**Background**

Molecular biology laboratories measure enzymes and DNA samples of a few microlitres many times a day. They need a hand-held, adjustable micropipette for 0.1 to 2.5 µL that works with the universal 10 µL disposable tips they already stock. Only the tip may touch the sample. We expect to sell 50,000 a year.

**Goals**

- Any volume from 0.1 to 2.5 µL, read to 0.01 µL. The setting must not drift in use. Any turning control needs at most 30 N mm.
- Delivery at 2.5 µL within 3% after adjustment. Service staff can shift the volume by 0.2 µL either way without changing the reading.
- One thumb draws and dispenses: at most 6 N to the end of the dose and 15 mm of travel in all. A further press, at least twice as heavy, drives out the last drop by displacing at least 0.4 µL more.
- The same hand ejects the tip without touching it.
- No thumb action needs more than 20 N.

**Constraints**

- Tip interface: a nose 3.1 mm across its end, widening 0.07 mm per mm over 8 mm. Tips seat 5 mm deep and have a collar 5 mm across. The ejector rests at least 1.5 mm clear of a seated tip and pushes it at least 4 mm.
- Length without tip at most 270 mm, depth 70 mm, width 25 mm, mass 100 g.
- The lowest 70 mm is at most 10 mm across, to reach into tubes.
- It hangs on a gloved finger up to 20 mm thick.
- It withstands 25 N on the dispensing control, 20 N on the ejector and 30 N up the nose.
- Parts exposed to sample vapour or splashes come off for autoclaving at 121 °C for 20 minutes. The rest is wiped with 70% ethanol.

---

**Dividing 2.5 µL into turns**

The tips are plain cones, so the piston cannot work inside them. It has to move a cushion of air above the liquid. The first choice is how thick the piston is.

A 1 mm rod sweeps 0.785 µL per mm. A stop that is 0.03 mm out then costs 0.024 µL, a quarter of the smallest dose. A 0.603 mm rod has an area of 0.2856 mm², and the same error costs 0.009 µL. Full volume then takes 8.75 mm: 0.2856 × 8.75 = 2.50 µL.

I want one turn of the dial to be 0.1 µL, because a decimal counter can follow that directly. It calls for a 0.35 mm pitch, which on an M4 screw needs a special tap. The standard fine thread, M4 × 0.5, would need a 0.505 mm rod and a 12.5 mm stroke. With 3 mm of blow-out that makes 15.5 mm, over the thumb's 15. I accept the special tap. The range is 24 turns, with half a turn of overrun at each end.

**Keeping the air short**

A groove for a seal will not go into a 0.6 mm rod, so the seal stays still and a plain ground rod slides through it. The O-ring is 0.6 × 1 mm FKM in a 2.35 mm bore. The gap beside the rod is 0.87 mm, so the cord is squeezed 13%. A light spring presses it into a conical seat through a PTFE support, whose 60° funnel guides the rod's point in.

The seal could sit up in the handle, where there is room. The passage below it would then be some 112 mm long and hold about 107 µL. I put it 20 mm above the end of the nose, where the passage holds 0.95 mm² × 19.6 mm = 19 µL. Even so, the tip as drawn holds about 78 µL more above a full dose, and 1 °C of warming expands it all by 97/293 = 0.33 µL, or 13% of that dose.

A long, thin holder of glass-filled PPS carries the rod, so the lower end stays slim. All the wide mechanism sits in the handle.

**Two stops under one thumb**

The return spring holds the volume nut up against a partition in the handle. The thumb pushes cap, knob, spindle, nut and piston down together until the knob's shoulder meets a stop sleeve. That is the end of the dose. The sleeve is itself sprung upwards with 7.75 mm × 1.05 N/mm = 8.1 N, so the thumb feels a step. Pressing on moves it 3 mm to the partition.

The sleeve's upper rest is the underside of a calibration nut, M17 × 1. Turning that nut moves the first stop and leaves the counter alone, at 0.29 µL a turn. It corrects an offset but no error of slope, so the rod's diameter matters: 0.005 mm out is 1.7% of volume. The rod is therefore centreless ground.

**Reading hundredths**

A scale beside the screw would have its 0.1 µL lines 0.35 mm apart, and hundredths could not be read. I use three counter rings instead. The spindle's hexagon slides through the top ring and turns it. Once a turn, two teeth under that ring move an eight-tooth pinion a quarter turn, which moves the next ring one tenth. Between carries the pinion's long teeth ride on the drum and lock it. A flat POM spring with two arms clicks into ten notches, one for each 0.01 µL, and holds the setting.

**Getting the tip off**

A third stage on the main button would save a piece. But the tip grips with about 8 N by estimate, and on top of the 16.5 N of the blow-out that makes 24.5 N, over the limit. So there is a second button behind the first. It drives a thin sleeve around the cone 7 mm down. The sleeve hangs on the pusher by a sprung tongue and pulls off by hand.

**What is moulded and what is turned**

At 50,000 a year the plastic pieces, except the PTFE seal support, are injection moulded. The handle is one ABS piece. Two half shells would be easier to core, but they would put a seam in the grip for ethanol to enter and split the stops between two parts. One piece needs two long cores meeting at the partition, 0.6° of draft, and side splits for the hook.

The counter frame is ABS too, so that it can be welded in ultrasonically. Its foot bites 0.15 mm into a step in the handle. It carries the cone and the seal, and 0.1 mm of looseness there would be worth 0.029 µL.

Knob, calibration nut, stop sleeve, counter rings, click spring and ejector pusher are POM; the pinions are PA6 and the cap is PP. The tip cone and bush are PVDF and the ejector sleeve is PP, for the autoclave. The cone's mould parts at its flange, so no seam crosses the sealing taper. The lens is clear PC. The spindle is turned from stainless hexagon bar, and the volume nut, locknut and seal support are also turned. Four springs are coiled from stainless wire. O-ring, friction ring, shim and pinion pin are bought.

**Putting it together**

Pin, rings, pinions and click spring are stacked in the frame. The volume nut goes on the spindle and both enter the handle from below, because the nut cannot pass the partition. The counter follows and is welded, and the lens snaps in. The cone is loaded with seal, springs, bush and piston, and screwed in. From above come shim, blow-out spring, stop sleeve, calibration nut, knob, locknut and cap. The pusher snaps down its channel and the sleeve latches on from below.

**Against the brief**

- Range: 0.1 to 2.5 µL in clicks of 0.01, met. Reading: not met yet. The drums have only ticks so far; figures still have to be marked on them.
- Dial torque: about 19 N mm at a click by estimate, against 30. Torque and drift to be tested.
- Delivery within 3%: to be tested by weighing. Warmth from the hand is the main risk: 0.2 °C during a dose uses up the 3%. How far the air warms has to be worked out before release.
- Service shift of 0.2 µL: met, though a downward shift cannot exceed the dose that is set. It takes 0.7 mm, and the nut can go 1.25 mm inwards.
- Dose force: the return spring gives 27 mm × 0.164 N/mm = 4.4 N at the first stop, and about 4.7 N with seal drag. Met.
- Travel: 11.75 mm, met.
- Second press: about 13 N rising to 16.5 N, met for both the step and the 20 N limit.
- Extra air: 0.86 µL, falling to 0.50 µL with the calibration nut fully in. Met.
- Ejection: about 11 N by estimate, up to 16 with high friction. To be tested against 20.
- Tip interface: the nose is to size. The sleeve hangs 1.85 mm clear of a seated tip and pushes it 5 mm. Met. A full dose rises about 6 mm in the tip, 21 mm short of the nose, so only the tip touches it.
- Size: 240 × 59 × 20.6 mm, met. Mass: about 70 g by estimate, to be weighed.
- Slim end: at most 8.7 mm across over the lowest 79 mm, met.
- Finger: the hook clears 22 mm, met.
- 25 N on the button: the stop sleeve lands 3.4 mm inside the partition's 47 mm long edge. That is 25 × 3.4/47 = 1.8 N mm per mm, or 6 × 1.8/2² = 3 MPa in the 2 mm partition, against about 40 for ABS, met.
- 20 N on the ejector: 20/6.8 mm² = 3 MPa in the pusher's two straps. They would buckle first, at about 2 × π² × 2700 × 0.48/24.5² = 43 N, so they hold. But the push enters the sleeve about 12 mm off its axis, so whether the sleeve tilts or jams is to be tested.
- 30 N up the nose: 30/8.4 mm² = 3.6 MPa where the tip seats. But as a free cantilever the cone buckles at about π² × 2000 × 45/(4 × 90²) = 27 N, so alone it misses. It must be made stiffer, or the sleeve's support worked out and shown to be enough. Whether the long cone stays straight under a crooked push is to be tested.
- Autoclaving: the materials suit 121 °C; fit after repeated cycles is to be tested. Once the cone is unscrewed, piston, springs and bush lie loose in it, as only springs hold them. That stays open: the cone needs a retainer, which isn't in the model yet.
- Ethanol on the handle and the snapped-in lens: to be tested.

One margin is thin. When a tight tip lets go, the sleeve's tongue has to catch the moving sleeve. I estimate up to 5.6 mJ, against about 7 that it can take. That needs a drop-off test before the tool is cut.

design.py (build123d, millimetres) builds the pieces and their assembly, and ends with product, the parts list, where each made piece names the folder of its shop programs. Its other words: bodies: what moves as one, the first standing still; joins: how the copies of a body hold; joints: a tree, each at 0 in the pose drawn; holds_by: the pair that keeps a setting, or hand, or load; loose: taken away before the rest moves; stops: copies that meet at the end of a range; couples: gears, screws, belts and cables; followers: pushed along until they touch; springs: their two ends; order: each copy with the way it comes from, and how far; show: about six seconds of the product at work; stands: false if it is held, hung or bolted down; comes_out: pulls right out; prop: only held or worked on; pushed: stays until it is moved on; bends: pressed aside as the other moves; yearly: how many are made in a year; spec: the ratings, loads, sizes and flows of such a product. Part 1 of 2:

FILE: design.py
"""Adjustable air-displacement micropipette, 0.1 to 2.5 uL, upright and set to 2.50 uL."""
from math import acos, cos, pi, radians, sin, sqrt, tan

from build123d import *


# Heights run from the nose. Handle, frame, pusher, sleeve and cone share that origin.
DRAFT = 0.6
TAPER = tan(radians(DRAFT))
SHUT_OFF = 3  # degrees of lean where the halves of a mould shut on each other
GATE_FLAT = 0.6  # the depth of a flat that keeps a gate's vestige off the next piece
PLAY = 0.2
ON_BASE = (Align.CENTER, Align.CENTER, Align.MIN)

# Metering: the rod sweeps 0.1 uL for each turn of M4 x 0.35, and 2.5 uL in 25
ROD_D, ROD_TIP, ROD_L, ROD_GRIP = 0.603, 18, 26, 6
POINT_D, POINT_L = 0.2, 0.8  # the rod's point opens the seal
SCREW_D, SCREW_PITCH, TURNS, OVERRUN = 4, 0.35, 24, 0.5  # the dial runs half a turn past each end of the range
STROKE, BLOW_OUT, EJECT = (TURNS + 1) * SCREW_PITCH, 3, 7

# Handle
FOOT, SHOULDER, CROWN, CROWN_SLOPE = 102.5, 196, 214.4, tan(radians(8))
BARREL_X, BARREL_R, HALF_WIDTH, FACET = -0.5, 11.2, 10.3, radians(17)
REAR_FOOT, REAR_TOP, NECK_X, NECK_R = 16.6, 18.1, -1, 11.7
WINDOW_Z, WINDOW_W, WINDOW_H, WINDOW_CORNER = 142, 5.4, 22, 1
LENS_W, LENS_H = 8.4, 24
LENS_T, LENS_HOOK_W, LENS_CATCH, LENS_PLAY = 1.1, 3.2, 0.35, 0.05
SILL = WINDOW_Z - WINDOW_H / 2
HOOK_X, HOOK_Z = -22.9, 203.3
HOOK = [  # about the hook's centre: angle, inner radius, half width, crown of the underside
    (-8, 11.6, 7, 2.5), (18, 11.5, 7, 2.4), (44, 11.6, 7, 1.9), (70, 11.4, 7, 1.1), (96, 11.3, 7, 0.7),
    (120, 11.2, 6.8, 0.6), (142, 11.2, 6.1, 0.5), (160, 11.1, 4.8, 0.3), (174, 11.1, 2.6, 0.1)]
HOOK_BACK = [(-27, 216.9), (-31.7, 214), (-34.2, 210), (-35, 204)]
WALL, CHANNEL_WALL = 1.6, 1.3
WELD_Z, WELD_STEP, WELD_H = 114.5, 0.25, 1.5  # a shear joint: the counter frame's foot melts into this step
COUNTER_SEAT, LEDGE, UPPER_STOP, SPRING_FLOOR = 155.4, 157.5, 181, 183
NUT_ROOM_R, CHAMBER_R, RIB_R, RIB_T, RIB_L = 8.1, 7.7, 5.2, 2, 20
CAL_D, CAL_START, CAL_TOP, COARSE_PITCH = 17, 202, 212.5, 1  # M17 x 1
CAL_SKIRT_H, CAL_NOTCH, FRICTION_Z, GROOVE_R, GROOVE_W = 5, 2, 200, 6.9, 1.4

# Plunger
CAP_Z, CAP_R, CAP_H, FLUTES, FLUTE_R, FLUTE_DEPTH = 233, 8.5, 7, 8, 30, 0.45
STEM_R, HEAD_Z, HEAD_R = 5, 232.3, 6.7
BEAD_Z, BEAD_R, HEAD_TOP, KEY_W, KEY_H = 235.3, 7.04, 238.3, 1.2, 1.8
KNOB_SHOULDER, KNOB_FLOOR, KNOB_GRIP, KNOB_WALL, SPIGOT_R = 207, 209.5, 11, 1.25, 3.4
STUD_D, STUD_PITCH, STUD_THREAD, FLATS_AF, FLATS_L = 3, 0.5, 6, 2.2, 16.5  # M3 with two flats
SHIM_D, SHIM_T = 6, 0.5  # DIN 988
SHIM_Z = UPPER_STOP + (TURNS + OVERRUN) * SCREW_PITCH
KNOB_Z = SHIM_Z + SHIM_T
FIRST_STOP = KNOB_SHOULDER - STROKE
SKIRT_Z, SKIRT_R, FLANGE_T = SPRING_FLOOR + BLOW_OUT, 4.8, 1.5
NUT_H, NUT_R, NUT_HUB_R, NUT_DISC = 7, 7.2, 3.7, 2.5
NUT_SLOT_W, NUT_SLOT_R = RIB_T + PLAY, RIB_R - 0.1
SPINDLE_Z, SPINDLE_L, HEX_AF, RELIEF_D, RELIEF_L = 133, 81, 4.5, 3.4, 1.5
PIVOT_R, CENTRE_R, HEX_END_R, HEX_LEAD = 1.2, 0.7, 1.9, 1.2
HEX_L, SEAT_L = UPPER_STOP - NUT_H - OVERRUN * SCREW_PITCH - SPINDLE_Z, SHIM_Z - SPINDLE_Z
LOCKNUT_D, LOCKNUT_H, SLOT_W, SLOT_DEPTH, EDGE = 7, 6.5, 1, 1.5, 0.3

# Counter: rings of 20 teeth and pinions of 8, module 0.6
RING_Z, RING_PITCH, RING_R, DIGITS, TICK, READING = 137.4, 5.4, 6.3, 10, 0.4, (2, 5, 0)
MODULE, RING_TEETH, PINION_TEETH, SHIFT, BACKLASH = 0.6, 20, 8, 0.3, 0.1
RING_ROOT, PINION_ROOT, PINION_R, BAND, DRUM_H = 5.15, 1.8, 3.05, 1.1, 3
PIN_X = MODULE * (RING_TEETH + PINION_TEETH) / 2 - 0.1  # closer by the play that the teeth push open
PIN_Z, PIN_D, PIN_L, PINION_Z, PINION_HUB = 135.3, 1.5, 20, RING_Z + 2.1, 2.3
POST_R, POST_BORE_R, POST_TOP, POST_PLAY, HUB_R = 3.9, 3, 151, 0.08, 3.9
RING_GATE_X, PINION_GATE_X, WELL_W, WELL_DEPTH = -4.5, 1.3, 1.4, 0.3  # wells keep the gates under the running faces
NOTCH_R, NOTCH_DEPTH, BUMP_R, PRELOAD, CLICK_T = 1, 0.3, 0.8, 0.25, 1.6
BUMP_AT, ARM_ANGLE, ARM_R, ARM_W, SLIT = 36, 125, 5.55, 1.5, 0.8
PEGS, PEG_D, PEG_L, PEG_PRESS = [(-8.1, 0), (6.9, 5.2), (6.9, -5.2)], 1.2, 2.5, 0.05
FRAME_Z, FRAME_REAR, FLOOR_Z, FRAME_BORE_R, FRAME_PLAY = 112.5, 12.6, 134.4, 5.45, 0.1
CORING_X, CORING_L, CORING_W = 7.2, 20, 10.6
CLICK_Z, DRIVE_Z = COUNTER_SEAT - CLICK_T, RING_Z + 2 * RING_PITCH
TRACK_Z, WHEEL_H = CLICK_Z - PLAY, RING_PITCH - 0.05

# Lower end. The nose is the standard tip cone 10, for universal 10 uL tips
NOSE_D, NOSE_TAPER, NOSE_L, NOSE_EDGE = 3.1, 0.07, 8, 0.3
CONE_D, CONE_THREAD, CONE_TOP = 12, 7, 132.5  # M12 x 1
CONE_HEX, CONE_HEX_Z, CONE_FLANGE_Z, CONE_FLANGE_R = 11, 98.5, 110, 7.1
AIR_R, SEAL_Z, SEAL_R, CORD = 0.6, 20, 1.175, 1
SUPPORT_D, SUPPORT_H, PLUG_D, PLUG_H, SUPPORT_BORE = 3, 4.5, 2.2, 2.6, 0.7
FUNNEL_D, FUNNEL_ANGLE = 2.3, 60
BUSH_Z, BUSH_STEP, BUSH_TOP, HOLDER_HEAD = 86, 90.5, 92, 130.7
BUSH_R, BUSH_SPIGOT_R, BUSH_SPIGOT_H = 3.4, 2.15, 3
HOLDER_Z, STALK_R, STALK_L, SHANK_R, HOLDER_R = ROD_TIP + ROD_L - ROD_GRIP, 1, 70, 2, 3.6
CONE_BODY = [(2.35, 20), (2.75, 36), (3.2, 80.5), (4.7, 90), (5.2, CONE_HEX_Z), (5.2, CONE_FLANGE_Z)]  # radius and height

# The disposable tip, a prop: the standard tip 10, whose shank passes tip hole 10
TIP_L, TIP_SEAT, TIP_PRESS, TIP_COLLAR_D, TIP_COLLAR_H = 32, 5, 0.04, 5, 6
TIP_SHANK_D, TIP_END_D, TIP_ORIFICE = 3.8, 0.9, 0.4
TIP_BAND, TIP_RELIEF = 0.6, 0.06  # it seals on a band at its mouth; below that the bore only steadies the nose
NOSE_Z = TIP_L - TIP_SEAT  # the nose stands this high over the floor, where the tip ends

# Ejector. It travels to the end of the nose, from 2 over a seated tip's collar as tip cone 10 asks
SLEEVE_END, KNEE, SLEEVE_WALL = 7, 79.5, 0.95
SLEEVE = [(d / 2, z) for d, z in ((6, SLEEVE_END), (7, 20), (7.8, 36), (8.7, KNEE), (16.5, FOOT))]
BUTTON_Z, BUTTON_TOP, BUTTON_FRONT, BUTTON_REAR, BUTTON_W, STEM_X = 207.2, 212.1, 9.3, 24.3, 15.6, 10.9
BAR_FRONT, BAR_BACK, BAR_W, STRAP_W, STRAP_Z, BARB, BARB_L = 11.9, 13.5, 8, 1.3, 141, 0.9, 5
COLLAR_FLOOR, COLLAR_TOP, CATCH_Z = 103.7, 112, 110
LATCH_W, LATCH_T, LATCH_HEAD, LATCH_CATCH, LATCH_PLAY, LATCH_RAMP = 3.6, 2.2, 2.8, 1, 0.15, tan(radians(20))
EJECTOR_SPRING_X, EJECTOR_SPRING_L, POCKET_W, SPIKE_R, SPIKE_L = 13, 32, 4.5, 1.55, 2.5
EJECTOR_SPRING_TOP = LEDGE + EJECTOR_SPRING_L

SPRINGS = {  # wire, outside, active coils, free length, fitted length
    "return": (0.5, 6, 20, 57, HOLDER_HEAD - BUSH_TOP),
    "blow_out": (0.9, 12, 4, 21.5, FIRST_STOP - FLANGE_T - SPRING_FLOOR),
    "seal": (0.3, 3, 40, 78, BUSH_Z - SEAL_Z - CORD - SUPPORT_H),
    "ejector": (0.45, 4, 22, 38, EJECTOR_SPRING_L)}


def profile(*points):
    """A face in the XZ plane, to be revolved or extruded."""
    return Face(Wire.make_polygon([(x, 0, z) for x, z in points]))


def outline(z, inset, rear):
    """The handle's section: round front, flat sides, two facets and a bowed back at x = rear."""
    r, w, bow = BARREL_R - inset, HALF_WIDTH - inset, 1.1 - 0.2 * inset
    front = BARREL_X - sqrt(r * r - w * w)
    crease = BARREL_X + sqrt(BARREL_R**2 - HALF_WIDTH**2) - inset * tan(FACET / 2)
    y = w - (rear - bow - crease) * tan(FACET)
    with BuildSketch(Plane.XY.offset(z)) as section:
        with BuildLine():
            ThreePointArc((front, w), (BARREL_X - r, 0), (front, -w))
            ThreePointArc((rear - bow, y), (rear, 0), (rear - bow, -y))
            for side in (1, -1):
                Polyline((front, side * w), (crease, side * w), (rear - bow, side * y))
        make_face()
        fillet(section.vertices().sort_by(Axis.X)[-2:], 1)
    return section.sketch.face()


def wall_at(z):
    return WALL + (z - FOOT) * TAPER


def room(z, gap=0, rear=REAR_FOOT):
    """The section inside the handle's lower half, less a gap."""
    return outline(z, wall_at(z) + gap, rear - wall_at(z) - gap)


def channel(z, gap=0):
    """The section of the ejector channel, less a gap."""
    inset = CHANNEL_WALL + (SHOULDER - z) * TAPER + gap
    return outline(z, inset, REAR_TOP - inset)


def hook_section(angle, radius, half, crown):
    c, s = cos(radians(angle)), sin(radians(angle))
    with BuildSketch(Plane((HOOK_X, 0, HOOK_Z), x_dir=(c, 0, s), z_dir=(-s, 0, c))) as section:
        with BuildLine():
            ThreePointArc((radius + crown, half), (radius, 0), (radius + crown, -half))
            Polyline((radius + crown, half), (2 * BARREL_R, half), (2 * BARREL_R, -half), (radius + crown, -half))
        make_face()
    return section.sketch.face()


def sky():
    """All that lies above the sloping top of handle and hook."""
    with BuildPart() as above:
        with BuildSketch(Plane.XZ):
            with BuildLine():
                top = Line(*[(x, CROWN - x * CROWN_SLOPE) for x in (60, -18)])
                back = Spline(top @ 1, *HOOK_BACK, tangents=(top % 1, (-0.06, -1)))
                Polyline(back @ 1, (-35.2, 200), (-70, 200), (-70, 260), (60, 260), top @ 0)
            make_face()
        extrude(amount=40, both=True)
    return above.part


def window():
    """The opening over the counter, and the recess for the lens."""
    with BuildPart() as opening:
        for width, height, corner, depth in ((LENS_W + PLAY, LENS_H + PLAY, 0.5, LENS_T), (WINDOW_W, WINDOW_H, WINDOW_CORNER, 3)):
            with BuildSketch(Plane.XZ.offset(HALF_WIDTH - depth)):
                with Locations((0, WINDOW_Z)):
                    RectangleRounded(width, height, corner)
            extrude(amount=5)
    return opening.part


def chamber():
    """The handle's top bore: thread, a lead-in for the friction ring, and the room of the blow-out spring"""
    mouth = CAL_START - 0.8
    with BuildPart() as bore:
        revolve(profile((0, UPPER_STOP), (SPIGOT_R + PLAY, UPPER_STOP), (SPIGOT_R + PLAY, SPRING_FLOOR),
                        (CHAMBER_R - (mouth - SPRING_FLOOR) * TAPER, SPRING_FLOOR), (CHAMBER_R, mouth), (CHAMBER_R + 0.3, CAL_START),
                        (CAL_D / 2, CAL_START), (CAL_D / 2, 250), (0, 250)), Axis.Z)
    return bore.part


def make_handle():
    with BuildPart() as ejector_room:
        loft([channel(LEDGE), channel(SHOULDER)], ruled=True)
        with Locations((16, 0, SHOULDER)):
            Box(30, 30, 30, align=ON_BASE)
        with Locations((NECK_X, 0, LEDGE)):
            Cone(NECK_R, NECK_R - 70 * TAPER, 70, align=ON_BASE, mode=Mode.SUBTRACT)
    with BuildPart() as nut_room:
        with Locations((BARREL_X, 0, COUNTER_SEAT)):
            height = UPPER_STOP - COUNTER_SEAT
            Cone(NUT_ROOM_R, NUT_ROOM_R - height * TAPER, height, align=ON_BASE)
        with BuildSketch(Plane.XY.offset(UPPER_STOP)):  # two ribs guide the volume nut
            with GridLocations(0, 2 * RIB_R + 4, 1, 2):
                Rectangle(RIB_T, 4)
        extrude(amount=-RIB_L, taper=DRAFT, mode=Mode.SUBTRACT)
    with BuildPart() as handle:
        rear = REAR_FOOT + (REAR_TOP - REAR_FOOT) * (220 - FOOT) / (SHOULDER - FOOT)
        loft([outline(FOOT, 0, REAR_FOOT), outline(220, 0, rear)], ruled=True)
        loft([hook_section(*row) for row in HOOK])
        add(sky(), mode=Mode.SUBTRACT)
        for low, high, gap in ((FOOT, WELD_Z, -WELD_STEP), (WELD_Z, COUNTER_SEAT, 0)):
            loft([room(low, gap), room(high, gap)], ruled=True, mode=Mode.SUBTRACT)
        add([ejector_room.part, nut_room.part], mode=Mode.SUBTRACT)
        top = [edge for face in handle.faces() if face.normal_at().Z > 0.3 and face.center().Z > BUTTON_Z for edge in face.edges()]
        fillet([edge for edge in top if top.count(edge) == 1], 0.35)
        with BuildSketch(Plane.XY.offset(COUNTER_SEAT)):  # the pusher's slot; the spring stands before and behind it
            with Locations((BAR_BACK + PLAY, 0)):
                Rectangle(BAR_BACK - STEM_X + 2 * PLAY, BAR_W + 2 * PLAY, align=(Align.MAX, Align.CENTER))
            with Locations((BAR_FRONT - PLAY, 0)):
                Rectangle(2, BAR_W - 2 * (STRAP_W + BARB), align=(Align.MAX, Align.CENTER), mode=Mode.SUBTRACT)
        extrude(amount=LEDGE - COUNTER_SEAT, mode=Mode.SUBTRACT)
        add([chamber(), window()], mode=Mode.SUBTRACT)
    return handle.part


def make_lens():
    """Its outer face lies on y = 0. The plate bows to let its hooks pass."""
    end, tip = (WINDOW_H - PLAY) / 2, WINDOW_H / 2 + LENS_CATCH
    with BuildPart() as lens:
        with BuildSketch(Plane.XZ):
            RectangleRounded(LENS_W, LENS_H, 0.5)
        extrude(amount=-LENS_T)
        for side in (1, -1):  # a hook behind each end of the window
            wall = wall_at(WINDOW_Z + side * WINDOW_H / 2) + LENS_PLAY
            hook = [(LENS_T, end - LENS_T), (LENS_T, end), (wall, end), (wall, tip), (wall + 0.2, tip), (wall + 1, end), (wall + 1, end - LENS_T)]
            with BuildSketch(Plane.YZ):
                Polygon(*[(y, side * z) for y, z in hook[::-side]], align=None)
            extrude(amount=LENS_HOOK_W / 2, both=True)
    return lens.part


def make_cap():
    with BuildPart() as cap:
        with BuildSketch(Plane.XZ) as half:
            with BuildLine():
                side = Polyline((0, CAP_H), (0, 0), (CAP_R, 0), (CAP_R - 0.1, CAP_H - 0.7))
                TangentArc(side @ 0, side @ 1, tangent=(1, 0))
            make_face()
            fillet(half.vertices().sort_by(Axis.X)[-2], 2.5)
        revolve(axis=Axis.Z)
        with PolarLocations(CAP_R + FLUTE_R - FLUTE_DEPTH, FLUTES):
            Cone(FLUTE_R, FLUTE_R + CAP_H * TAPER, CAP_H, align=ON_BASE, mode=Mode.SUBTRACT)
        revolve(profile((0, 0), (HEAD_R + 0.3, 0), (HEAD_R, 0.5), *bead(CAP_Z), (0, HEAD_TOP - CAP_Z)), Axis.Z, mode=Mode.SUBTRACT)
        with Locations((0, 0, HEAD_TOP - CAP_Z - KEY_H)):  # the rib that turns the knob
            Box(2 * BEAD_R, KEY_W, KEY_H, align=ON_BASE)
    return cap.part


def bead(base):
    """The snap bead that knob and cap share; its back slopes so that the cap strips off its core"""
    return [(HEAD_R, BEAD_Z - 0.4 - base), (BEAD_R, BEAD_Z - base), (HEAD_R - 0.2, HEAD_TOP - base)]


def make_knob():
    """It stands on the shim on the spindle's shoulder, and turns the spindle by its flats."""
    shoulder, floor, head, top = (z - KNOB_Z for z in (KNOB_SHOULDER, KNOB_FLOOR, HEAD_Z, HEAD_TOP))
    grip, bore, rim, clear = floor - KNOB_GRIP, STEM_R - KNOB_WALL, HEAD_R - KNOB_WALL, STUD_D / 2 + 0.15
    outside = [(SPIGOT_R - shoulder * TAPER, 0), (SPIGOT_R, shoulder), (STEM_R, shoulder), (STEM_R + (head - shoulder) * TAPER, head),
               (HEAD_R - 0.05, head), *bead(KNOB_Z)]
    inside = [(rim, top), (rim - 0.1, head + FLANGE_T), (bore + (head - floor) * TAPER, head + FLANGE_T), (bore, floor),
              (0, floor), (0, grip), (clear, grip), (clear + grip * TAPER, 0)]
    with BuildPart() as knob:
        revolve(profile(*outside, *inside), Axis.Z)
        for z, gap in ((grip, 0.08), (grip + KNOB_GRIP / 2, 0.02), (floor, 0.08)):  # the flatted hole, drafted from both ends
            with BuildSketch(Plane.XY.offset(z)):
                Circle(STUD_D / 2 + gap)
                Rectangle(2 * STUD_D, FLATS_AF + 2 * gap, mode=Mode.INTERSECT)
        loft(ruled=True, mode=Mode.SUBTRACT)
        for lean in (TAPER, -TAPER):  # the gate's flat, drafted both ways from the bead
            split(bisect_by=Plane((0, BEAD_R - GATE_FLAT, BEAD_Z - KNOB_Z), z_dir=(0, -1, lean)))
        with Locations((0, 0, top - KEY_H)):
            Box(20, KEY_W + PLAY, KEY_H, align=ON_BASE, mode=Mode.SUBTRACT)
    return knob.part


def make_locknut():
    with BuildPart() as nut:
        Cylinder(LOCKNUT_D / 2, LOCKNUT_H, align=ON_BASE)
        chamfer(nut.edges().filter_by(GeomType.CIRCLE), EDGE)
        Hole(STUD_D / 2)
        with Locations((0, 0, LOCKNUT_H)):
            Box(LOCKNUT_D + 1, SLOT_W, 2 * SLOT_DEPTH, mode=Mode.SUBTRACT)
    return nut.part


def make_spindle():
    r, stud = SCREW_D / 2, STUD_D / 2
    with BuildPart() as spindle:
        with BuildSketch():
            RegularPolygon(HEX_AF / 2, 6, major_radius=False)
        extrude(amount=HEX_L)
        revolve(profile((HEX_END_R, 0), (HEX_END_R + 2 * HEX_LEAD * tan(radians(30)), 2 * HEX_LEAD), (HEX_AF, 0)), Axis.Z, mode=Mode.SUBTRACT)
        revolve(profile((0, HEX_L), (RELIEF_D / 2, HEX_L), (RELIEF_D / 2, HEX_L + RELIEF_L), (r, HEX_L + RELIEF_L), (r, SEAT_L), (stud, SEAT_L),
                        (stud, SPINDLE_L - EDGE), (stud - EDGE, SPINDLE_L), (0, SPINDLE_L)), Axis.Z)
        with Locations((0, 0, SPINDLE_L - FLATS_L)), GridLocations(0, FLATS_AF + 1, 1, 2):
            Box(STUD_D, 1, FLATS_L, align=ON_BASE, mode=Mode.SUBTRACT)
        for end, mouth, way in ((0, PIVOT_R, 1), (SPINDLE_L, CENTRE_R, -1)):  # centre holes; the piston holder pivots in the lower one
            revolve(profile((0, end), (mouth, end), (0, end + way * mouth)), Axis.Z, mode=Mode.SUBTRACT)
    return spindle.part


def make_volume_nut():
    disc = NUT_H - NUT_DISC
    with BuildPart() as nut:
        revolve(profile((0, 0), (NUT_HUB_R, 0), (NUT_HUB_R, disc), (NUT_R, disc), (NUT_R, NUT_H - EDGE), (NUT_R - EDGE, NUT_H), (0, NUT_H)), Axis.Z)
        Hole(SCREW_D / 2)
        with BuildSketch():  # slots for the handle's ribs
            with PolarLocations(NUT_R, 2, start_angle=90):
                SlotCenterToCenter(2 * (NUT_R - NUT_SLOT_R), NUT_SLOT_W)
        extrude(amount=NUT_H, mode=Mode.SUBTRACT)
    return nut.part


def make_calibration_nut():
    top, bore = CAL_TOP - FIRST_STOP, STEM_R + 0.35
    skirt, low, high = CHAMBER_R - PLAY, FRICTION_Z - FIRST_STOP - GROOVE_W / 2, FRICTION_Z - FIRST_STOP + GROOVE_W / 2
    groove = [(skirt, low), (GROOVE_R, low), (GROOVE_R, high), (skirt, high)]  # for the friction ring
    with BuildPart() as nut:
        revolve(profile((bore + top * TAPER, 0), (skirt, 0), *groove, (skirt, CAL_SKIRT_H), (CAL_D / 2, CAL_SKIRT_H), (CAL_D / 2, top),
                        (bore, top), (bore, top - CAL_NOTCH)), Axis.Z)
        with Locations((0, 0, top)), PolarLocations(bore + CAL_NOTCH / 2 - PLAY, 2, start_angle=90):  # notches for the adjusting tool
            Box(CAL_NOTCH + PLAY, CAL_NOTCH, 2 * CAL_NOTCH, mode=Mode.SUBTRACT)
    return nut.part


def make_stop_sleeve():
    top, bore = FIRST_STOP - SKIRT_Z, SPIGOT_R + 0.1
    flange, rim = top - FLANGE_T, CHAMBER_R - 0.35
    with BuildPart() as sleeve:
        revolve(profile((bore + top * TAPER, 0), (SKIRT_R - flange * TAPER, 0), (SKIRT_R, flange), (rim, flange), (rim, top), (bore, top)), Axis.Z)
        split(bisect_by=Plane.YZ.offset(rim - GATE_FLAT), keep=Keep.BOTTOM)  # the gate's flat
    return sleeve.part


def tooth(count, shift, root, tip):
    """One involute tooth of 20 degrees that points along x."""
    pressure = radians(20)
    base, flank = MODULE * count / 2 * cos(pressure), []
    for r in (root + (tip - root) * k / 5 for k in range(6)):
        roll = acos(min(1, base / r))
        half = (pi / 2 + 2 * shift * tan(pressure) - BACKLASH / MODULE) / count + tan(pressure) - pressure - tan(roll) + roll
        flank.append((r * cos(half), r * sin(half)))
    with BuildSketch() as shape:
        with BuildLine():
            left, right = Spline(*flank), Spline(*[(x, -y) for x, y in flank])
            Line(left @ 1, right @ 1)
            Polyline(left @ 0, (root - 0.3, 0), right @ 0)
        make_face()
    return shape.sketch.face()


def drum(height):
    """A counter drum with ten ticks, and under it two carry teeth with a notch between them."""
    step, ring_tooth = 360 / RING_TEETH, tooth(RING_TEETH, -SHIFT, RING_ROOT, RING_R)
    with BuildPart() as body:
        with BuildSketch():
            Circle(RING_ROOT)
            with PolarLocations(0, 2, -step / 2, 2 * step):
                add(ring_tooth)
        extrude(amount=2 * BAND)
        with BuildSketch(Plane.XY.offset(BAND)):
            Circle(RING_R)
            Polygon((0, 0), (7, -7 * tan(radians(step / 2))), (7, 7 * tan(radians(step / 2))), align=None, mode=Mode.SUBTRACT)
        extrude(amount=BAND)
        with Locations((0, 0, 2 * BAND)):
            Cylinder(RING_R, height - BAND, align=ON_BASE)
        with Locations((0, 0, BAND)), PolarLocations(RING_R, DIGITS):
            Box(TICK, TICK, DRUM_H, align=ON_BASE, mode=Mode.SUBTRACT)
    return body.part


def make_digit_ring():
    ring_tooth = tooth(RING_TEETH, -SHIFT, RING_ROOT, RING_R)
    with BuildPart() as ring:
        add(drum(DRUM_H))
        Cylinder(RING_ROOT, WHEEL_H, align=ON_BASE)
        with Locations((RING_GATE_X, 0, WHEEL_H)):
            Box(2, WELL_W, 2 * WELL_DEPTH, mode=Mode.SUBTRACT)
        with BuildSketch(Plane.XY.offset(BAND + DRUM_H)):
            with PolarLocations(0, RING_TEETH, 180 / RING_TEETH):
                add(ring_tooth)
        extrude(amount=BAND)
        Cone(POST_R + POST_PLAY, POST_R + POST_PLAY - RING_PITCH * TAPER, RING_PITCH, align=ON_BASE, mode=Mode.SUBTRACT)
    return ring.part


def make_drive_ring():
    """It turns on the end of the frame's post, which takes the click spring's thrust."""
    seat, track, top = (z - DRIVE_Z for z in (POST_TOP, TRACK_Z, COUNTER_SEAT))
    bore, socket = POST_R + POST_PLAY - 2 * RING_PITCH * TAPER, (HEX_AF + 0.15) / 2
    with BuildPart() as ring:
        add(drum(track - BAND))
        Cylinder(HUB_R, top, align=ON_BASE)
        Cone(bore, bore - seat * TAPER, seat, align=ON_BASE, mode=Mode.SUBTRACT)
        with Locations((0, 0, track - NOTCH_DEPTH + NOTCH_R)), PolarLocations(ARM_R, DIGITS, 180 / DIGITS):  # click notches
            Cylinder(NOTCH_R, ARM_W + 0.6, rotation=(0, 90, 0), mode=Mode.SUBTRACT)
        with BuildSketch():  # the spindle slides in this hexagon
            RegularPolygon(socket, 6, major_radius=False, rotation=-180 / DIGITS)
        extrude(amount=top, mode=Mode.SUBTRACT)
        with Locations((0, 0, top - HEX_LEAD)):
            Cone(socket - 0.1, socket + 0.5, HEX_LEAD, align=ON_BASE, mode=Mode.SUBTRACT)
    return ring.part


def make_pinion():
    pinion_tooth, top = tooth(PINION_TEETH, SHIFT, PINION_ROOT, PINION_R), RING_PITCH - PLAY
    with BuildPart() as pinion:
        Cylinder(PINION_ROOT, WHEEL_H, align=ON_BASE)
        with Locations((PINION_GATE_X, 0, WHEEL_H)):
            Box(2, WELL_W - 0.3, 2 * WELL_DEPTH, mode=Mode.SUBTRACT)
        for start, end in ((0, top - BAND), (360 / PINION_TEETH, top)):  # short teeth, and long ones that lock on the drum
            with BuildSketch(Plane.XY.offset(PINION_HUB)):
                with PolarLocations(0, PINION_TEETH // 2, start):
                    add(pinion_tooth)
            extrude(amount=end - PINION_HUB)
        Hole((PIN_D + 0.1) / 2)
    return pinion.part


def make_click_spring():
    """It closes the counter. The bumps on its two arms press down into the drive ring's notches."""
    slit, tip, boss = ARM_R + ARM_W / 2 + SLIT, BUMP_AT - 10, CLICK_Z - PINION_Z - 2 * RING_PITCH - 0.1
    with BuildPart() as spring:
        with BuildSketch():
            add(room(COUNTER_SEAT, FRAME_PLAY, FRAME_REAR).moved(Pos(0, 0, -COUNTER_SEAT)))
            Circle(HUB_R + PLAY, mode=Mode.SUBTRACT)
        extrude(amount=CLICK_T)
        with Locations((PIN_X, 0, -boss)):  # this boss holds the pinions down and steadies their pin
            Cone(PINION_ROOT - 0.2, PINION_ROOT - 0.1, boss, align=ON_BASE)
            Cone(PIN_D / 2 + 0.1, PIN_D / 2, boss + CLICK_T, align=ON_BASE, mode=Mode.SUBTRACT)
        for inner, outer, lead, mode in ((0, slit, 12, Mode.SUBTRACT), (ARM_R - ARM_W / 2, ARM_R + ARM_W / 2, 0, Mode.ADD)):
            section = profile((inner, 0), (outer, 0), (outer, CLICK_T), (inner, CLICK_T))
            for side in (0, 180):
                revolve(section.rotate(Axis.Z, side + tip - lead), Axis.Z, ARM_ANGLE + lead, mode=mode)
        with Locations((0, 0, TRACK_Z - CLICK_Z - NOTCH_DEPTH - PRELOAD + BUMP_R)), PolarLocations(ARM_R, 2, BUMP_AT):
            Cylinder(BUMP_R, ARM_W - 0.2, rotation=(0, 90, 0))
        with Locations(*[(x, y, -PEG_L) for x, y in PEGS]):
            Cylinder(PEG_D / 2, PEG_L, align=ON_BASE)
    return spring.part


def frame_bore():
    """The tip cone's thread and socket, and the spindle's way through the post"""
    thread_top = FRAME_Z + CONE_THREAD + 1
    with BuildPart() as bore:
        revolve(profile((0, FRAME_Z), (CONE_D / 2, FRAME_Z), (CONE_D / 2, thread_top), (FRAME_BORE_R, thread_top),
                        (FRAME_BORE_R - (FLOOR_Z - thread_top) * TAPER, FLOOR_Z), (POST_BORE_R, FLOOR_Z),
                        (POST_BORE_R - (POST_TOP - FLOOR_Z) * TAPER, POST_TOP), (0, POST_TOP)), Axis.Z)
    return bore.part


def frame_coring():
    """The hollow in the frame's back, where the sleeve's tongue has room. Its steel runs on as a step of the parting"""
    with BuildPart() as coring:
        for height in (0, FLOOR_Z - FRAME_Z):
            with BuildSketch(Plane.XY.offset(FRAME_Z + height)):
                with Locations((CORING_X + CORING_L / 2 + height * TAPER, 0)):
                    RectangleRounded(CORING_L, CORING_W - 2 * height * tan(radians(SHUT_OFF)), 0.8)
        loft(ruled=True)
    return coring.part


def make_frame():
    """Its foot is welded into the handle, so that the tip cone and the piston's stops stand in one body."""
    well, rise, post = RING_R + 0.25, CLICK_Z - RING_Z, POST_TOP - RING_Z
    with BuildPart() as frame:
        for low, high, gap in ((FRAME_Z, WELD_Z + WELD_H, FRAME_PLAY - WELD_STEP), (WELD_Z + WELD_H, CLICK_Z, FRAME_PLAY)):
            loft([room(z, gap, FRAME_REAR) for z in (low, high)], ruled=True)
        with Locations((0, 0, RING_Z)):
            Cone(well, well + rise * TAPER, rise, align=ON_BASE, mode=Mode.SUBTRACT)
        for x, y, z, length, width in ((PIN_X, 0, RING_Z, 10, 2 * PINION_R + 0.8), (0, -7, RING_Z, WINDOW_W + 0.6, 6), (0, -8, SILL - 1.5, LENS_HOOK_W + 1, 2)):
            with BuildSketch(Plane.XY.offset(z)):  # room for the pinions, the window, and room for the lens's hook
                with Locations((x, y)):
                    Rectangle(length, width)
            extrude(amount=CLICK_Z - z, taper=-DRAFT, mode=Mode.SUBTRACT)
        with Locations((0, 0, RING_Z)):  # all three rings turn on this post
            Cone(POST_R, POST_R - post * TAPER, post, align=ON_BASE)
        add([frame_bore(), frame_coring()], mode=Mode.SUBTRACT)
        with Locations((PIN_X, 0, RING_Z)):
            Cylinder(PINION_ROOT, PINION_Z - RING_Z, align=ON_BASE)
        with Locations((PIN_X, 0, PIN_Z)):
            Cylinder(PIN_D / 2 + 0.01, PIN_L, align=ON_BASE, mode=Mode.SUBTRACT)
        with BuildSketch(Plane.XY.offset(CLICK_Z)):  # the flats of these holes grip the click spring's pegs
            with Locations(*PEGS):
                RegularPolygon((PEG_D - PEG_PRESS) / 2, 6, major_radius=False, rotation=30)
        extrude(amount=-PEG_L - 0.5, mode=Mode.SUBTRACT)
    return frame.part


def make_tip_cone():
    """Above its thread a spigot leads it into the frame and guides the piston holder."""
    thread_top, spigot = FRAME_Z + CONE_THREAD, FRAME_BORE_R - 0.15
    outside = [(NOSE_D / 2, 0), ((NOSE_D + NOSE_TAPER * NOSE_L) / 2, NOSE_L), *CONE_BODY, (CONE_FLANGE_R - 0.05, CONE_FLANGE_Z), (CONE_FLANGE_R, FRAME_Z),
               (CONE_D / 2, FRAME_Z), (CONE_D / 2, thread_top), (spigot, thread_top), (spigot - (CONE_TOP - thread_top) * TAPER, CONE_TOP)]
    inside = [(HOLDER_R + 0.5, CONE_TOP), (BUSH_R + 0.15, BUSH_STEP), (BUSH_SPIGOT_R + 0.15, BUSH_STEP), (SUPPORT_D / 2 + 0.1, SEAL_Z + 3.5),
              (SEAL_R, SEAL_Z + 2.6), (SEAL_R, SEAL_Z + 0.17), (AIR_R, SEAL_Z - 0.4), (AIR_R - 0.1, SEAL_Z / 2), (AIR_R, 0)]
    with BuildPart() as cone:
        revolve(profile((0, 0), *outside, (0, CONE_TOP)), Axis.Z)
        fillet(cone.edges().group_by(Axis.Z)[0], NOSE_EDGE)
        with BuildSketch(Plane.XY.offset(CONE_FLANGE_Z)):  # it stands out of the handle for a spanner
            RegularPolygon(CONE_HEX / 2, 6, major_radius=False)
        extrude(amount=CONE_HEX_Z - CONE_FLANGE_Z, taper=DRAFT)
        revolve(profile((0, CONE_TOP), *inside, (0, 0)), Axis.Z, mode=Mode.SUBTRACT)
    return cone.part


def make_piston_rod():
    with BuildPart() as rod:
        revolve(profile((0, 0), (POINT_D / 2, 0), (ROD_D / 2, POINT_L), (ROD_D / 2, ROD_L), (0, ROD_L)), Axis.Z)
    return rod.part


def make_piston_holder():
    head, point = HOLDER_HEAD - HOLDER_Z, SPINDLE_Z - HOLDER_Z + PIVOT_R
    with BuildPart() as holder:
        revolve(profile((0, 0), (STALK_R - 0.2, 0), (STALK_R, 1), (STALK_R, STALK_L), (SHANK_R, STALK_L + 3), (SHANK_R, head - 0.03), (HOLDER_R, head + 0.02),
                        (HOLDER_R, head + 1.7), (1.6, point - 1.6), (0.4, point - 0.4), (0, point - 0.4)), Axis.Z)
        Cylinder(ROD_D / 2, ROD_GRIP, align=ON_BASE, mode=Mode.SUBTRACT)
        split(bisect_by=Plane.YZ.offset(HOLDER_R - GATE_FLAT), keep=Keep.BOTTOM)  # the gate's flat
    return holder.part


def make_bush():
    step, seat = BUSH_STEP - BUSH_Z, BUSH_TOP - BUSH_Z
    with BuildPart() as bush:
        revolve(profile((STALK_R + 0.1, 0), (BUSH_SPIGOT_R - 0.1, 0), (BUSH_SPIGOT_R, step), (BUSH_R, step), (BUSH_R, seat), (BUSH_SPIGOT_R + 0.2, seat),
                        (BUSH_SPIGOT_R + 0.1, seat + BUSH_SPIGOT_H), (STALK_R + 0.25, seat + BUSH_SPIGOT_H)), Axis.Z)
        split(bisect_by=Plane.YZ.offset(BUSH_R - GATE_FLAT), keep=Keep.BOTTOM)  # the gate's flat
    return bush.part


def make_seal_support():
    with BuildPart() as support:
        Cylinder(PLUG_D / 2, PLUG_H, align=ON_BASE)
        with Locations((0, 0, PLUG_H)):
            Cylinder(SUPPORT_D / 2, SUPPORT_H - PLUG_H, align=ON_BASE)
        with Locations((0, 0, SUPPORT_H)):  # the funnel leads the rod to the seal
            CounterSinkHole(SUPPORT_BORE / 2, FUNNEL_D / 2, counter_sink_angle=FUNNEL_ANGLE)
    return support.part


def spike_steel():
    """The window behind the spike that holds the ejector spring"""
    with BuildPart() as steel:
        with BuildSketch(Plane.YZ.offset(EJECTOR_SPRING_X)):
            with Locations((0, EJECTOR_SPRING_TOP + 0.05)):
                Rectangle(2 * SPIKE_R + 0.6, SPIKE_L + 0.6, align=(Align.CENTER, Align.MAX))
        extrude(amount=5, taper=-DRAFT)
    return steel.part


def make_pusher():
    length, stem_z, edge, inside = BUTTON_REAR - BUTTON_FRONT, LEDGE + EJECT, BAR_W / 2, BAR_W - 2 * STRAP_W
    with BuildPart() as button:
        with BuildSketch(Plane.XY.offset(BUTTON_Z)) as plan:
            Polygon((0, -BUTTON_W / 2 - 0.9), (BUTTON_REAR, -BUTTON_W / 2 + 1.5), (BUTTON_REAR, BUTTON_W / 2 - 1.5), (0, BUTTON_W / 2 + 0.9), align=None)
            fillet(plan.vertices().sort_by(Axis.X)[-2:], 6.5)
        extrude(amount=8)
        side = profile((BUTTON_FRONT, BUTTON_Z), (BUTTON_REAR + 1, BUTTON_Z + 0.2), (BUTTON_REAR + 1, BUTTON_TOP - (length + 1) * CROWN_SLOPE), (BUTTON_FRONT, BUTTON_TOP))
        extrude(side, 10, both=True, mode=Mode.INTERSECT)
        fillet([e for e in button.edges() if e.center().X > BUTTON_FRONT + 1 and e.bounding_box().size.Z < 2], 0.9)
        with Locations((NECK_X, 0, BUTTON_Z)):
            Cylinder(NECK_R, 20, mode=Mode.SUBTRACT)
    with BuildPart() as pusher:
        loft([channel(z, 0.3) for z in (stem_z, BUTTON_Z + 1)], ruled=True)
        extrude(profile((STEM_X, stem_z), (20, stem_z + 0.1), (20, BUTTON_TOP), (STEM_X, BUTTON_TOP)), 10, both=True, mode=Mode.INTERSECT)
        add(button.part)
        with BuildSketch(Plane.YZ.offset(STEM_X)):  # the bar; its two barbs snap under the handle's ledge as the upper stop
            Polygon((0, COLLAR_FLOOR), (edge - 0.5, COLLAR_FLOOR), (edge, COLLAR_FLOOR + 2), (edge, COUNTER_SEAT - BARB_L), (edge + BARB, COUNTER_SEAT - 0.6),
                    (edge + BARB, COUNTER_SEAT), (edge, COUNTER_SEAT), (edge, stem_z + 1), (0, stem_z + 1), align=None)
            mirror(about=Plane.YZ)
            for width, low, high in ((LATCH_W + 2 * PLAY, CATCH_Z, CATCH_Z + LATCH_HEAD + 0.6), (inside, STRAP_Z, stem_z + 1)):
                with Locations((0, (low + high) / 2)):  # the latch's eye, and the window that lets the barbs give
                    Rectangle(width, high - low, mode=Mode.SUBTRACT)
        extrude(amount=BAR_BACK - STEM_X)
        hollow = profile((STEM_X, COLLAR_FLOOR), (BAR_FRONT + 0.9, COLLAR_FLOOR), (BAR_FRONT, COLLAR_FLOOR + 4), (BAR_FRONT, STRAP_Z), (STEM_X, STRAP_Z))
        extrude(hollow, inside / 2, both=True, mode=Mode.SUBTRACT)  # its ramp leads the sleeve's tongue in
        with BuildSketch(Plane.YZ.offset(STEM_X - 1)):  # the spring's pocket and coring
            for width, low, high in ((POCKET_W, LEDGE, EJECTOR_SPRING_TOP + 0.05), (7, EJECTOR_SPRING_TOP + 2, BUTTON_TOP - 2.3)):
                with Locations((0, (low + high) / 2)):
                    Rectangle(width, high - low)
        extrude(amount=5.25, taper=DRAFT, mode=Mode.SUBTRACT)
        with Locations((STEM_X, 0, stem_z + 1.5)), GridLocations(0, 8, 1, 2):  # coring beside the spring
            Box(5, 1.2, EJECTOR_SPRING_TOP - stem_z - 1.5, align=ON_BASE, mode=Mode.SUBTRACT)
        add(spike_steel(), mode=Mode.SUBTRACT)
        with Locations((EJECTOR_SPRING_X, 0, EJECTOR_SPRING_TOP - SPIKE_L)):  # the spring's end coil is pushed onto this spike
            Cone(SPIKE_R - 0.2, SPIKE_R + 0.04, SPIKE_L + 0.5, align=ON_BASE)
    return pusher.part


def latch_wedge():
    """The sleeve's tongue together with the steel under its barb, which shuts off on the wedge's faces"""
    lean = (CATCH_Z - FOOT) * tan(radians(SHUT_OFF))
    front, back = BAR_FRONT - 0.25 - LATCH_T, BAR_FRONT + LATCH_CATCH + lean
    with BuildPart() as wedge:
        with BuildSketch(Plane.XY.offset(FOOT)):
            with Locations(((front + back) / 2, 0)):
                Rectangle(back - front, LATCH_W + 2 * lean)
        extrude(amount=CATCH_Z + LATCH_HEAD - FOOT, taper=SHUT_OFF)
    return wedge.part


def latch_steel():
    """The window under the sleeve's barb. The barb's back slopes, so that the sleeve pulls off by hand"""
    barb = CATCH_Z + LATCH_PLAY
    side = [(BAR_FRONT - 0.25, FOOT), (BAR_FRONT + 2, FOOT), (BAR_FRONT + 1, barb + LATCH_RAMP), (BAR_FRONT - 0.15, barb - 0.15 * LATCH_RAMP)]
    with BuildPart() as steel:
        add(latch_wedge())
        extrude(profile(*side), LATCH_W, both=True, mode=Mode.INTERSECT)
    return steel.part


def make_sleeve():
    bore = [(r - SLEEVE_WALL, z) for r, z in SLEEVE[:-1]] + [(7.3, COLLAR_FLOOR)]
    back, head = BAR_FRONT + LATCH_CATCH + 0.1, CATCH_Z + LATCH_HEAD
    flat = BARREL_X - BARREL_R + WALL - WELD_STEP + PLAY + GATE_FLAT
    with BuildPart() as hollow:  # the collar's inside follows the gate's flat
        loft([outline(COLLAR_FLOOR, 2.55, 14.1), outline(COLLAR_TOP, 2.45, 14.2)], ruled=True)
        split(bisect_by=Plane((flat + SLEEVE_WALL, 0, COLLAR_FLOOR), z_dir=(1, 0, TAPER)))
    with BuildPart() as sleeve:
        loft([room(z, PLAY - WELD_STEP) for z in (FOOT, COLLAR_TOP)], ruled=True)  # the collar slides in the handle
        split(bisect_by=Plane((flat, 0, FOOT), z_dir=(1, 0, -TAPER)))  # the gate's flat
        for points, mode in ((SLEEVE, Mode.ADD), (bore, Mode.SUBTRACT)):
            with BuildSketch(Plane.XZ):
                with BuildLine():
                    ThreePointArc(*points[:3])
                    Polyline(*points[2:], (0, points[-1][1]), (0, SLEEVE_END), points[0])
                make_face()
            revolve(axis=Axis.Z, mode=mode)
        fillet(sleeve.edges().group_by(Axis.Z)[0].sort_by(SortBy.RADIUS)[-1], 0.4)
        add(hollow.part, mode=Mode.SUBTRACT)
        add(latch_wedge())  # the tongue that hangs the sleeve on the pusher
        extrude(profile((back, CATCH_Z + 0.6), (back, head), (BAR_FRONT - 0.4, head)), LATCH_W, both=True, mode=Mode.SUBTRACT)
        add(latch_steel(), mode=Mode.SUBTRACT)
    return sleeve.part


def make_tip():  # tip 10
    """Its origin is where the end of the nose seats."""
    band, shoulder, throat, end = (TIP_SEAT - depth for depth in (TIP_BAND, TIP_COLLAR_H, NOSE_L, TIP_L))
    socket = [((NOSE_D - TIP_PRESS + NOSE_TAPER * z) / 2 + relief, z) for z, relief in ((throat, 0), (band - EDGE, TIP_RELIEF), (band, 0), (TIP_SEAT, 0))]
    with BuildPart() as tip:
        revolve(profile(*socket, (TIP_COLLAR_D / 2, TIP_SEAT), (TIP_COLLAR_D / 2, shoulder), (TIP_SHANK_D / 2, shoulder),
                        (TIP_END_D / 2, end), (TIP_ORIFICE / 2, end)), Axis.Z)
    return tip.part


def make_spring(name):
    wire, outer, _, _, fitted = SPRINGS[name]
    with BuildPart() as spring:
        with BuildSketch():
            Circle(outer / 2)
            Circle(outer / 2 - wire, mode=Mode.SUBTRACT)
        extrude(amount=fitted)
    return spring.part


def make_o_ring(bore):
    with BuildPart() as ring:
        Torus((bore + CORD) / 2, CORD / 2)
    return ring.part


def make_shim():  # DIN 988
    with BuildPart() as shim:
        Cylinder(SHIM_D / 2, SHIM_T, align=ON_BASE)
        Hole(STUD_D / 2 + 0.03)
    return shim.part


def make_pin():  # ISO 2338
    with BuildPart() as pin:
        Cylinder(PIN_D / 2, PIN_L, align=ON_BASE)
        chamfer(pin.edges().filter_by(GeomType.CIRCLE), 0.15)
    return pin.part


def place(z, x=0, y=0):
    """A point of the assembly, z over the nose."""
    return [x, y, NOSE_Z + z]


def at(z, x=0, turn=0):
    return Location(place(z, x), (0, 0, turn))

if __name__ == "__main__":
    units, tenths, hundredths = ((digit + 0.5) * 360 / DIGITS for digit in READING)
    digit_ring, pinion = make_digit_ring(), make_pinion()
    assembly = Compound(children=[
        at(0) * make_handle(),  # Handle-1
        Location(place(WINDOW_Z, y=-HALF_WIDTH)) * make_lens(),  # Lens-1
        at(CAP_Z) * make_cap(),  # Cap-1
        at(KNOB_Z) * make_knob(),  # Knob-1
        at(KNOB_FLOOR) * make_locknut(),  # Locknut-1
        at(SHIM_Z) * make_shim(),  # Shim-1
        at(SPINDLE_Z) * make_spindle(),  # Spindle-1
        at(UPPER_STOP - NUT_H) * make_volume_nut(),  # Volume nut-1
        at(FIRST_STOP) * make_calibration_nut(),  # Calibration nut-1
        at(FRICTION_Z) * make_o_ring(13.5),  # Friction ring-1
        at(SKIRT_Z) * make_stop_sleeve(),  # Stop sleeve-1
        at(SPRING_FLOOR) * make_spring("blow_out"),  # Blow-out spring-1
        at(0) * make_frame(),  # Counter frame-1
        at(PIN_Z, PIN_X) * make_pin(),  # Pinion pin-1
        at(DRIVE_Z, turn=hundredths) * make_drive_ring(),  # Drive ring-1
        at(RING_Z + RING_PITCH, turn=tenths) * digit_ring,  # Digit ring-1
        at(RING_Z, turn=units) * digit_ring,  # Digit ring-2
        at(PINION_Z + RING_PITCH, PIN_X) * pinion,  # Carry pinion-1
        at(PINION_Z, PIN_X) * pinion,  # Carry pinion-2
        at(CLICK_Z) * make_click_spring(),  # Click spring-1
        at(0) * make_tip_cone(),  # Tip cone-1
        at(SEAL_Z + CORD / 2) * make_o_ring(0.6),  # O-ring-1
        at(SEAL_Z + CORD) * make_seal_support(),  # Seal support-1
        at(SEAL_Z + CORD + SUPPORT_H) * make_spring("seal"),  # Seal spring-1
        at(BUSH_Z) * make_bush(),  # Bush-1
        at(BUSH_TOP) * make_spring("return"),  # Return spring-1
        at(HOLDER_Z) * make_piston_holder(),  # Piston holder-1
        at(ROD_TIP) * make_piston_rod(),  # Piston rod-1
        at(0) * make_pusher(),  # Ejector pusher-1
        at(LEDGE, EJECTOR_SPRING_X) * make_spring("ejector"),  # Ejector spring-1
        at(0) * make_sleeve(),  # Ejector sleeve-1
        at(0) * make_tip(),  # Pipette tip-1
    ])


def thread(male, d, pitch, low, high):
    return {"male": male, "d": d, "pitch": pitch, "from": [0, 0, low], "to": [0, 0, high]}


THREADS = {
    "Handle": [thread(False, CAL_D, COARSE_PITCH, CAL_START, CAL_TOP + 0.5)],
    "Calibration nut": [thread(True, CAL_D, COARSE_PITCH, CAL_SKIRT_H, CAL_TOP - FIRST_STOP)],
    "Counter frame": [thread(False, CONE_D, COARSE_PITCH, FRAME_Z, FRAME_Z + CONE_THREAD + 1)],
    "Tip cone": [thread(True, CONE_D, COARSE_PITCH, FRAME_Z, FRAME_Z + CONE_THREAD)],
    "Spindle": [thread(True, SCREW_D, SCREW_PITCH, HEX_L + RELIEF_L, SEAT_L), thread(True, STUD_D, STUD_PITCH, SPINDLE_L - STUD_THREAD, SPINDLE_L)],
    "Volume nut": [thread(False, SCREW_D, SCREW_PITCH, 0, NUT_H)],
    "Locknut": [thread(False, STUD_D, STUD_PITCH, 0, LOCKNUT_H)]}


def made(name, material, finish, **more):
    entry = {"folder": name.lower().replace(" ", "_").replace("-", "_"), "material": material, "finish": finish, **more}
    return {name: entry | ({"threads": THREADS[name]} if name in THREADS else {})}


def hinge(name, x=0):
    return {"name": name, "type": "hinge", "on": "handle", "moves": name, "at": place(RING_Z, x), "axis": DOWN}


def slide(name, z, travel, x=0, on="handle"):
    return {"name": name, "type": "slide", "on": on, "moves": name, "at": place(z, x), "axis": DOWN, "range": [0, travel]}


def put(*copies, way=1, travel=30):
    return {"put": list(copies), "from": [0, 0, way], "travel": travel}


def thumb(act, start, end, curve, *springs):
    return {"act": act, "joint": "plunger", "from": start, "to": end, "grip": "Cap-1", "at": place(CAP_Z + CAP_H), "hold": "Handle-1",
            "by": ["Return spring-1", *springs, ["O-ring-1", "Piston rod-1"]], "curve": curve, "source": "worked"}


DOWN = [0, 0, -1]
TIP_FIT = ["Pipette tip-1", "Tip cone-1"]
CAL_OUT, CAL_IN = (360 * mm / COARSE_PITCH for mm in (CAL_START - CAL_TOP - 1, FIRST_STOP + CAL_SKIRT_H - CAL_START))
DIAL_TOP, DIAL_BOTTOM = -360 * OVERRUN, 360 * (TURNS + OVERRUN)
POM, WIRE = "acetal (POM)", "stainless steel 304"
PINK, WHITE, BLACK = "#ee5c96 plastic", "#eef0ea plastic", "black plastic"
product = {
    "name": "Adjustable micropipette, 0.1 to 2.5 uL",
    "yearly": 50000,
    "stands": False,
    "pieces": {
        **made("Handle", "ABS", PINK),
        **made("Lens", "PC", "clear"),
        **made("Cap", "PP", PINK),
        **made("Knob", POM, WHITE),
        **made("Locknut", "brass C360", "brass"),
        **made("Spindle", "stainless steel 303", "stainless steel"),
        **made("Volume nut", "brass C360", "brass"),
        **made("Calibration nut", POM, WHITE),
        **made("Stop sleeve", POM, WHITE),
        **made("Counter frame", "ABS", BLACK),
        **made("Drive ring", POM, BLACK),
        **made("Digit ring", POM, BLACK),
        **made("Carry pinion", "PA6", BLACK),
        **made("Click spring", POM, BLACK, flexible=True),  # its two arms flex; its rim lies fast on the frame
        **made("Tip cone", "PVDF", BLACK),
        **made("Seal support", "PTFE", WHITE),
        **made("Bush", "PVDF", BLACK),
        **made("Piston holder", "PPS-GF40", BLACK),
        **made("Piston rod", "stainless steel 316", "stainless steel"),
        **made("Ejector pusher", POM, WHITE),
        **made("Ejector sleeve", "PP medical", WHITE),
        **made("Return spring", WIRE, "stainless steel"),
        **made("Blow-out spring", WIRE, "stainless steel"),
        **made("Seal spring", WIRE, "stainless steel"),
        **made("Ejector spring", WIRE, "stainless steel"),
        "O-ring": {"bought": "ORING 0.6x1", "material": "rubber FKM"},
        "Friction ring": {"bought": "ORING 13.5x1", "material": "rubber NBR"},
        "Shim": {"bought": "shim ring 3 x 6 x 0.5, steel, DIN 988", "material": "steel strip, cold rolled", "finish": "steel", "grams": 0.083},
        "Pinion pin": {"bought": "ISO2338 1.5x20", "material": "stainless steel 303"},
        "Pipette tip": {"bought": "universal pipette tip 10, 0.1 to 10 uL", "material": "PP medical", "finish": "clear", "grams": 0.11, "prop": True}},
    "bodies": {
        "handle": ["Handle-1"],
        "plunger": ["Volume nut-1"],
        # Holder and rod are only sprung against the spindle's end, and need not turn with it
        "volume": ["Spindle-1", "Shim-1", "Knob-1", "Locknut-1", "Cap-1", "Piston holder-1", "Piston rod-1"],
        "calibration": ["Calibration nut-1", "Friction ring-1"],
        "blow-out": ["Stop sleeve-1"],
        "hundredths": ["Drive ring-1"],
        "first carry": ["Carry pinion-1"],
        "tenths": ["Digit ring-1"],
        "second carry": ["Carry pinion-2"],
        "units": ["Digit ring-2"],
        "ejector": ["Ejector pusher-1", "Ejector sleeve-1"],
        "tip": ["Pipette tip-1"]},
    "joins": [
        ["Lens-1", "Handle-1", "snap"],
        ["Counter frame-1", "Handle-1", "weld"],  # ultrasonic, until the click spring's rim lands on its seat
        ["Click spring-1", "Counter frame-1", "press"],
        ["Cap-1", "Knob-1", "snap"],
        ["Piston holder-1", "Piston rod-1", "overmould"],
        ["Ejector pusher-1", "Handle-1", "snap"],  # its barbs pass the ledge once, and then only end its way up
        ["Ejector sleeve-1", "Ejector pusher-1", "snap"]],
    "joints": [
        slide("plunger", UPPER_STOP, STROKE + BLOW_OUT),  # at 2.5 uL; each turn of the volume takes one pitch off this range
        {"name": "volume", "type": "screw", "on": "plunger", "moves": "volume", "at": place(UPPER_STOP), "axis": DOWN,
         "pitch": SCREW_PITCH, "range": [DIAL_TOP, DIAL_BOTTOM], "holds_by": ["Click spring-1", "Drive ring-1"]},
        # A turn either way calibrates; further out the nut comes off for service
        {"name": "calibration", "type": "screw", "on": "handle", "moves": "calibration", "at": place(CAL_TOP), "axis": DOWN,
         "pitch": COARSE_PITCH, "range": [CAL_OUT, CAL_IN], "comes_out": True, "holds_by": ["Friction ring-1", "Handle-1"]},
        slide("blow-out", FIRST_STOP, BLOW_OUT, on="calibration"),  # the sleeve slides on the knob, and only bears against the nut
        hinge("hundredths"), hinge("first carry", PIN_X), hinge("tenths"), hinge("second carry", PIN_X), hinge("units"),
        slide("ejector", SHOULDER, EJECT, EJECTOR_SPRING_X),
        slide("tip", 0, 2 * TIP_SEAT) | {"loose": True, "holds_by": TIP_FIT}],
    "stops": [
        {"joint": "plunger", "at": 0, "between": ["Volume nut-1", "Handle-1"]},
        {"joint": "blow-out", "at": BLOW_OUT, "between": ["Stop sleeve-1", "Handle-1"]},  # the plunger's lower stop too
        {"joint": "blow-out", "at": 0, "between": ["Stop sleeve-1", "Calibration nut-1"]},
        {"joint": "volume", "at": DIAL_TOP, "between": ["Spindle-1", "Volume nut-1"]},
        {"joint": "volume", "at": DIAL_BOTTOM, "between": ["Shim-1", "Volume nut-1"]},
        {"joint": "calibration", "at": CAL_IN, "between": ["Calibration nut-1", "Handle-1"]},
        {"joint": "ejector", "at": 0, "between": ["Ejector pusher-1", "Handle-1"]},
        {"joint": "ejector", "at": EJECT, "between": ["Ejector pusher-1", "Handle-1"]}],
    "couples": [
        {"follows": "hundredths", "drive": "volume", "ratio": 1, "between": ["Drive ring-1", "Spindle-1"]}],  # a sliding hexagon, no gears
    "followers": [
        {"joint": "blow-out", "between": ["Stop sleeve-1", "Knob-1"], "toward": -1},
        {"joint": "first carry", "between": ["Carry pinion-1", "Drive ring-1"], "pushed": True},
        {"joint": "tenths", "between": ["Digit ring-1", "Carry pinion-1"], "pushed": True},
        {"joint": "second carry", "between": ["Carry pinion-2", "Digit ring-1"], "pushed": True},
        {"joint": "units", "between": ["Digit ring-2", "Carry pinion-2"], "pushed": True},
        {"joint": "tip", "between": ["Pipette tip-1", "Ejector sleeve-1"], "pushed": True}],
    "bends": [["Click spring-1", "Drive ring-1"]],
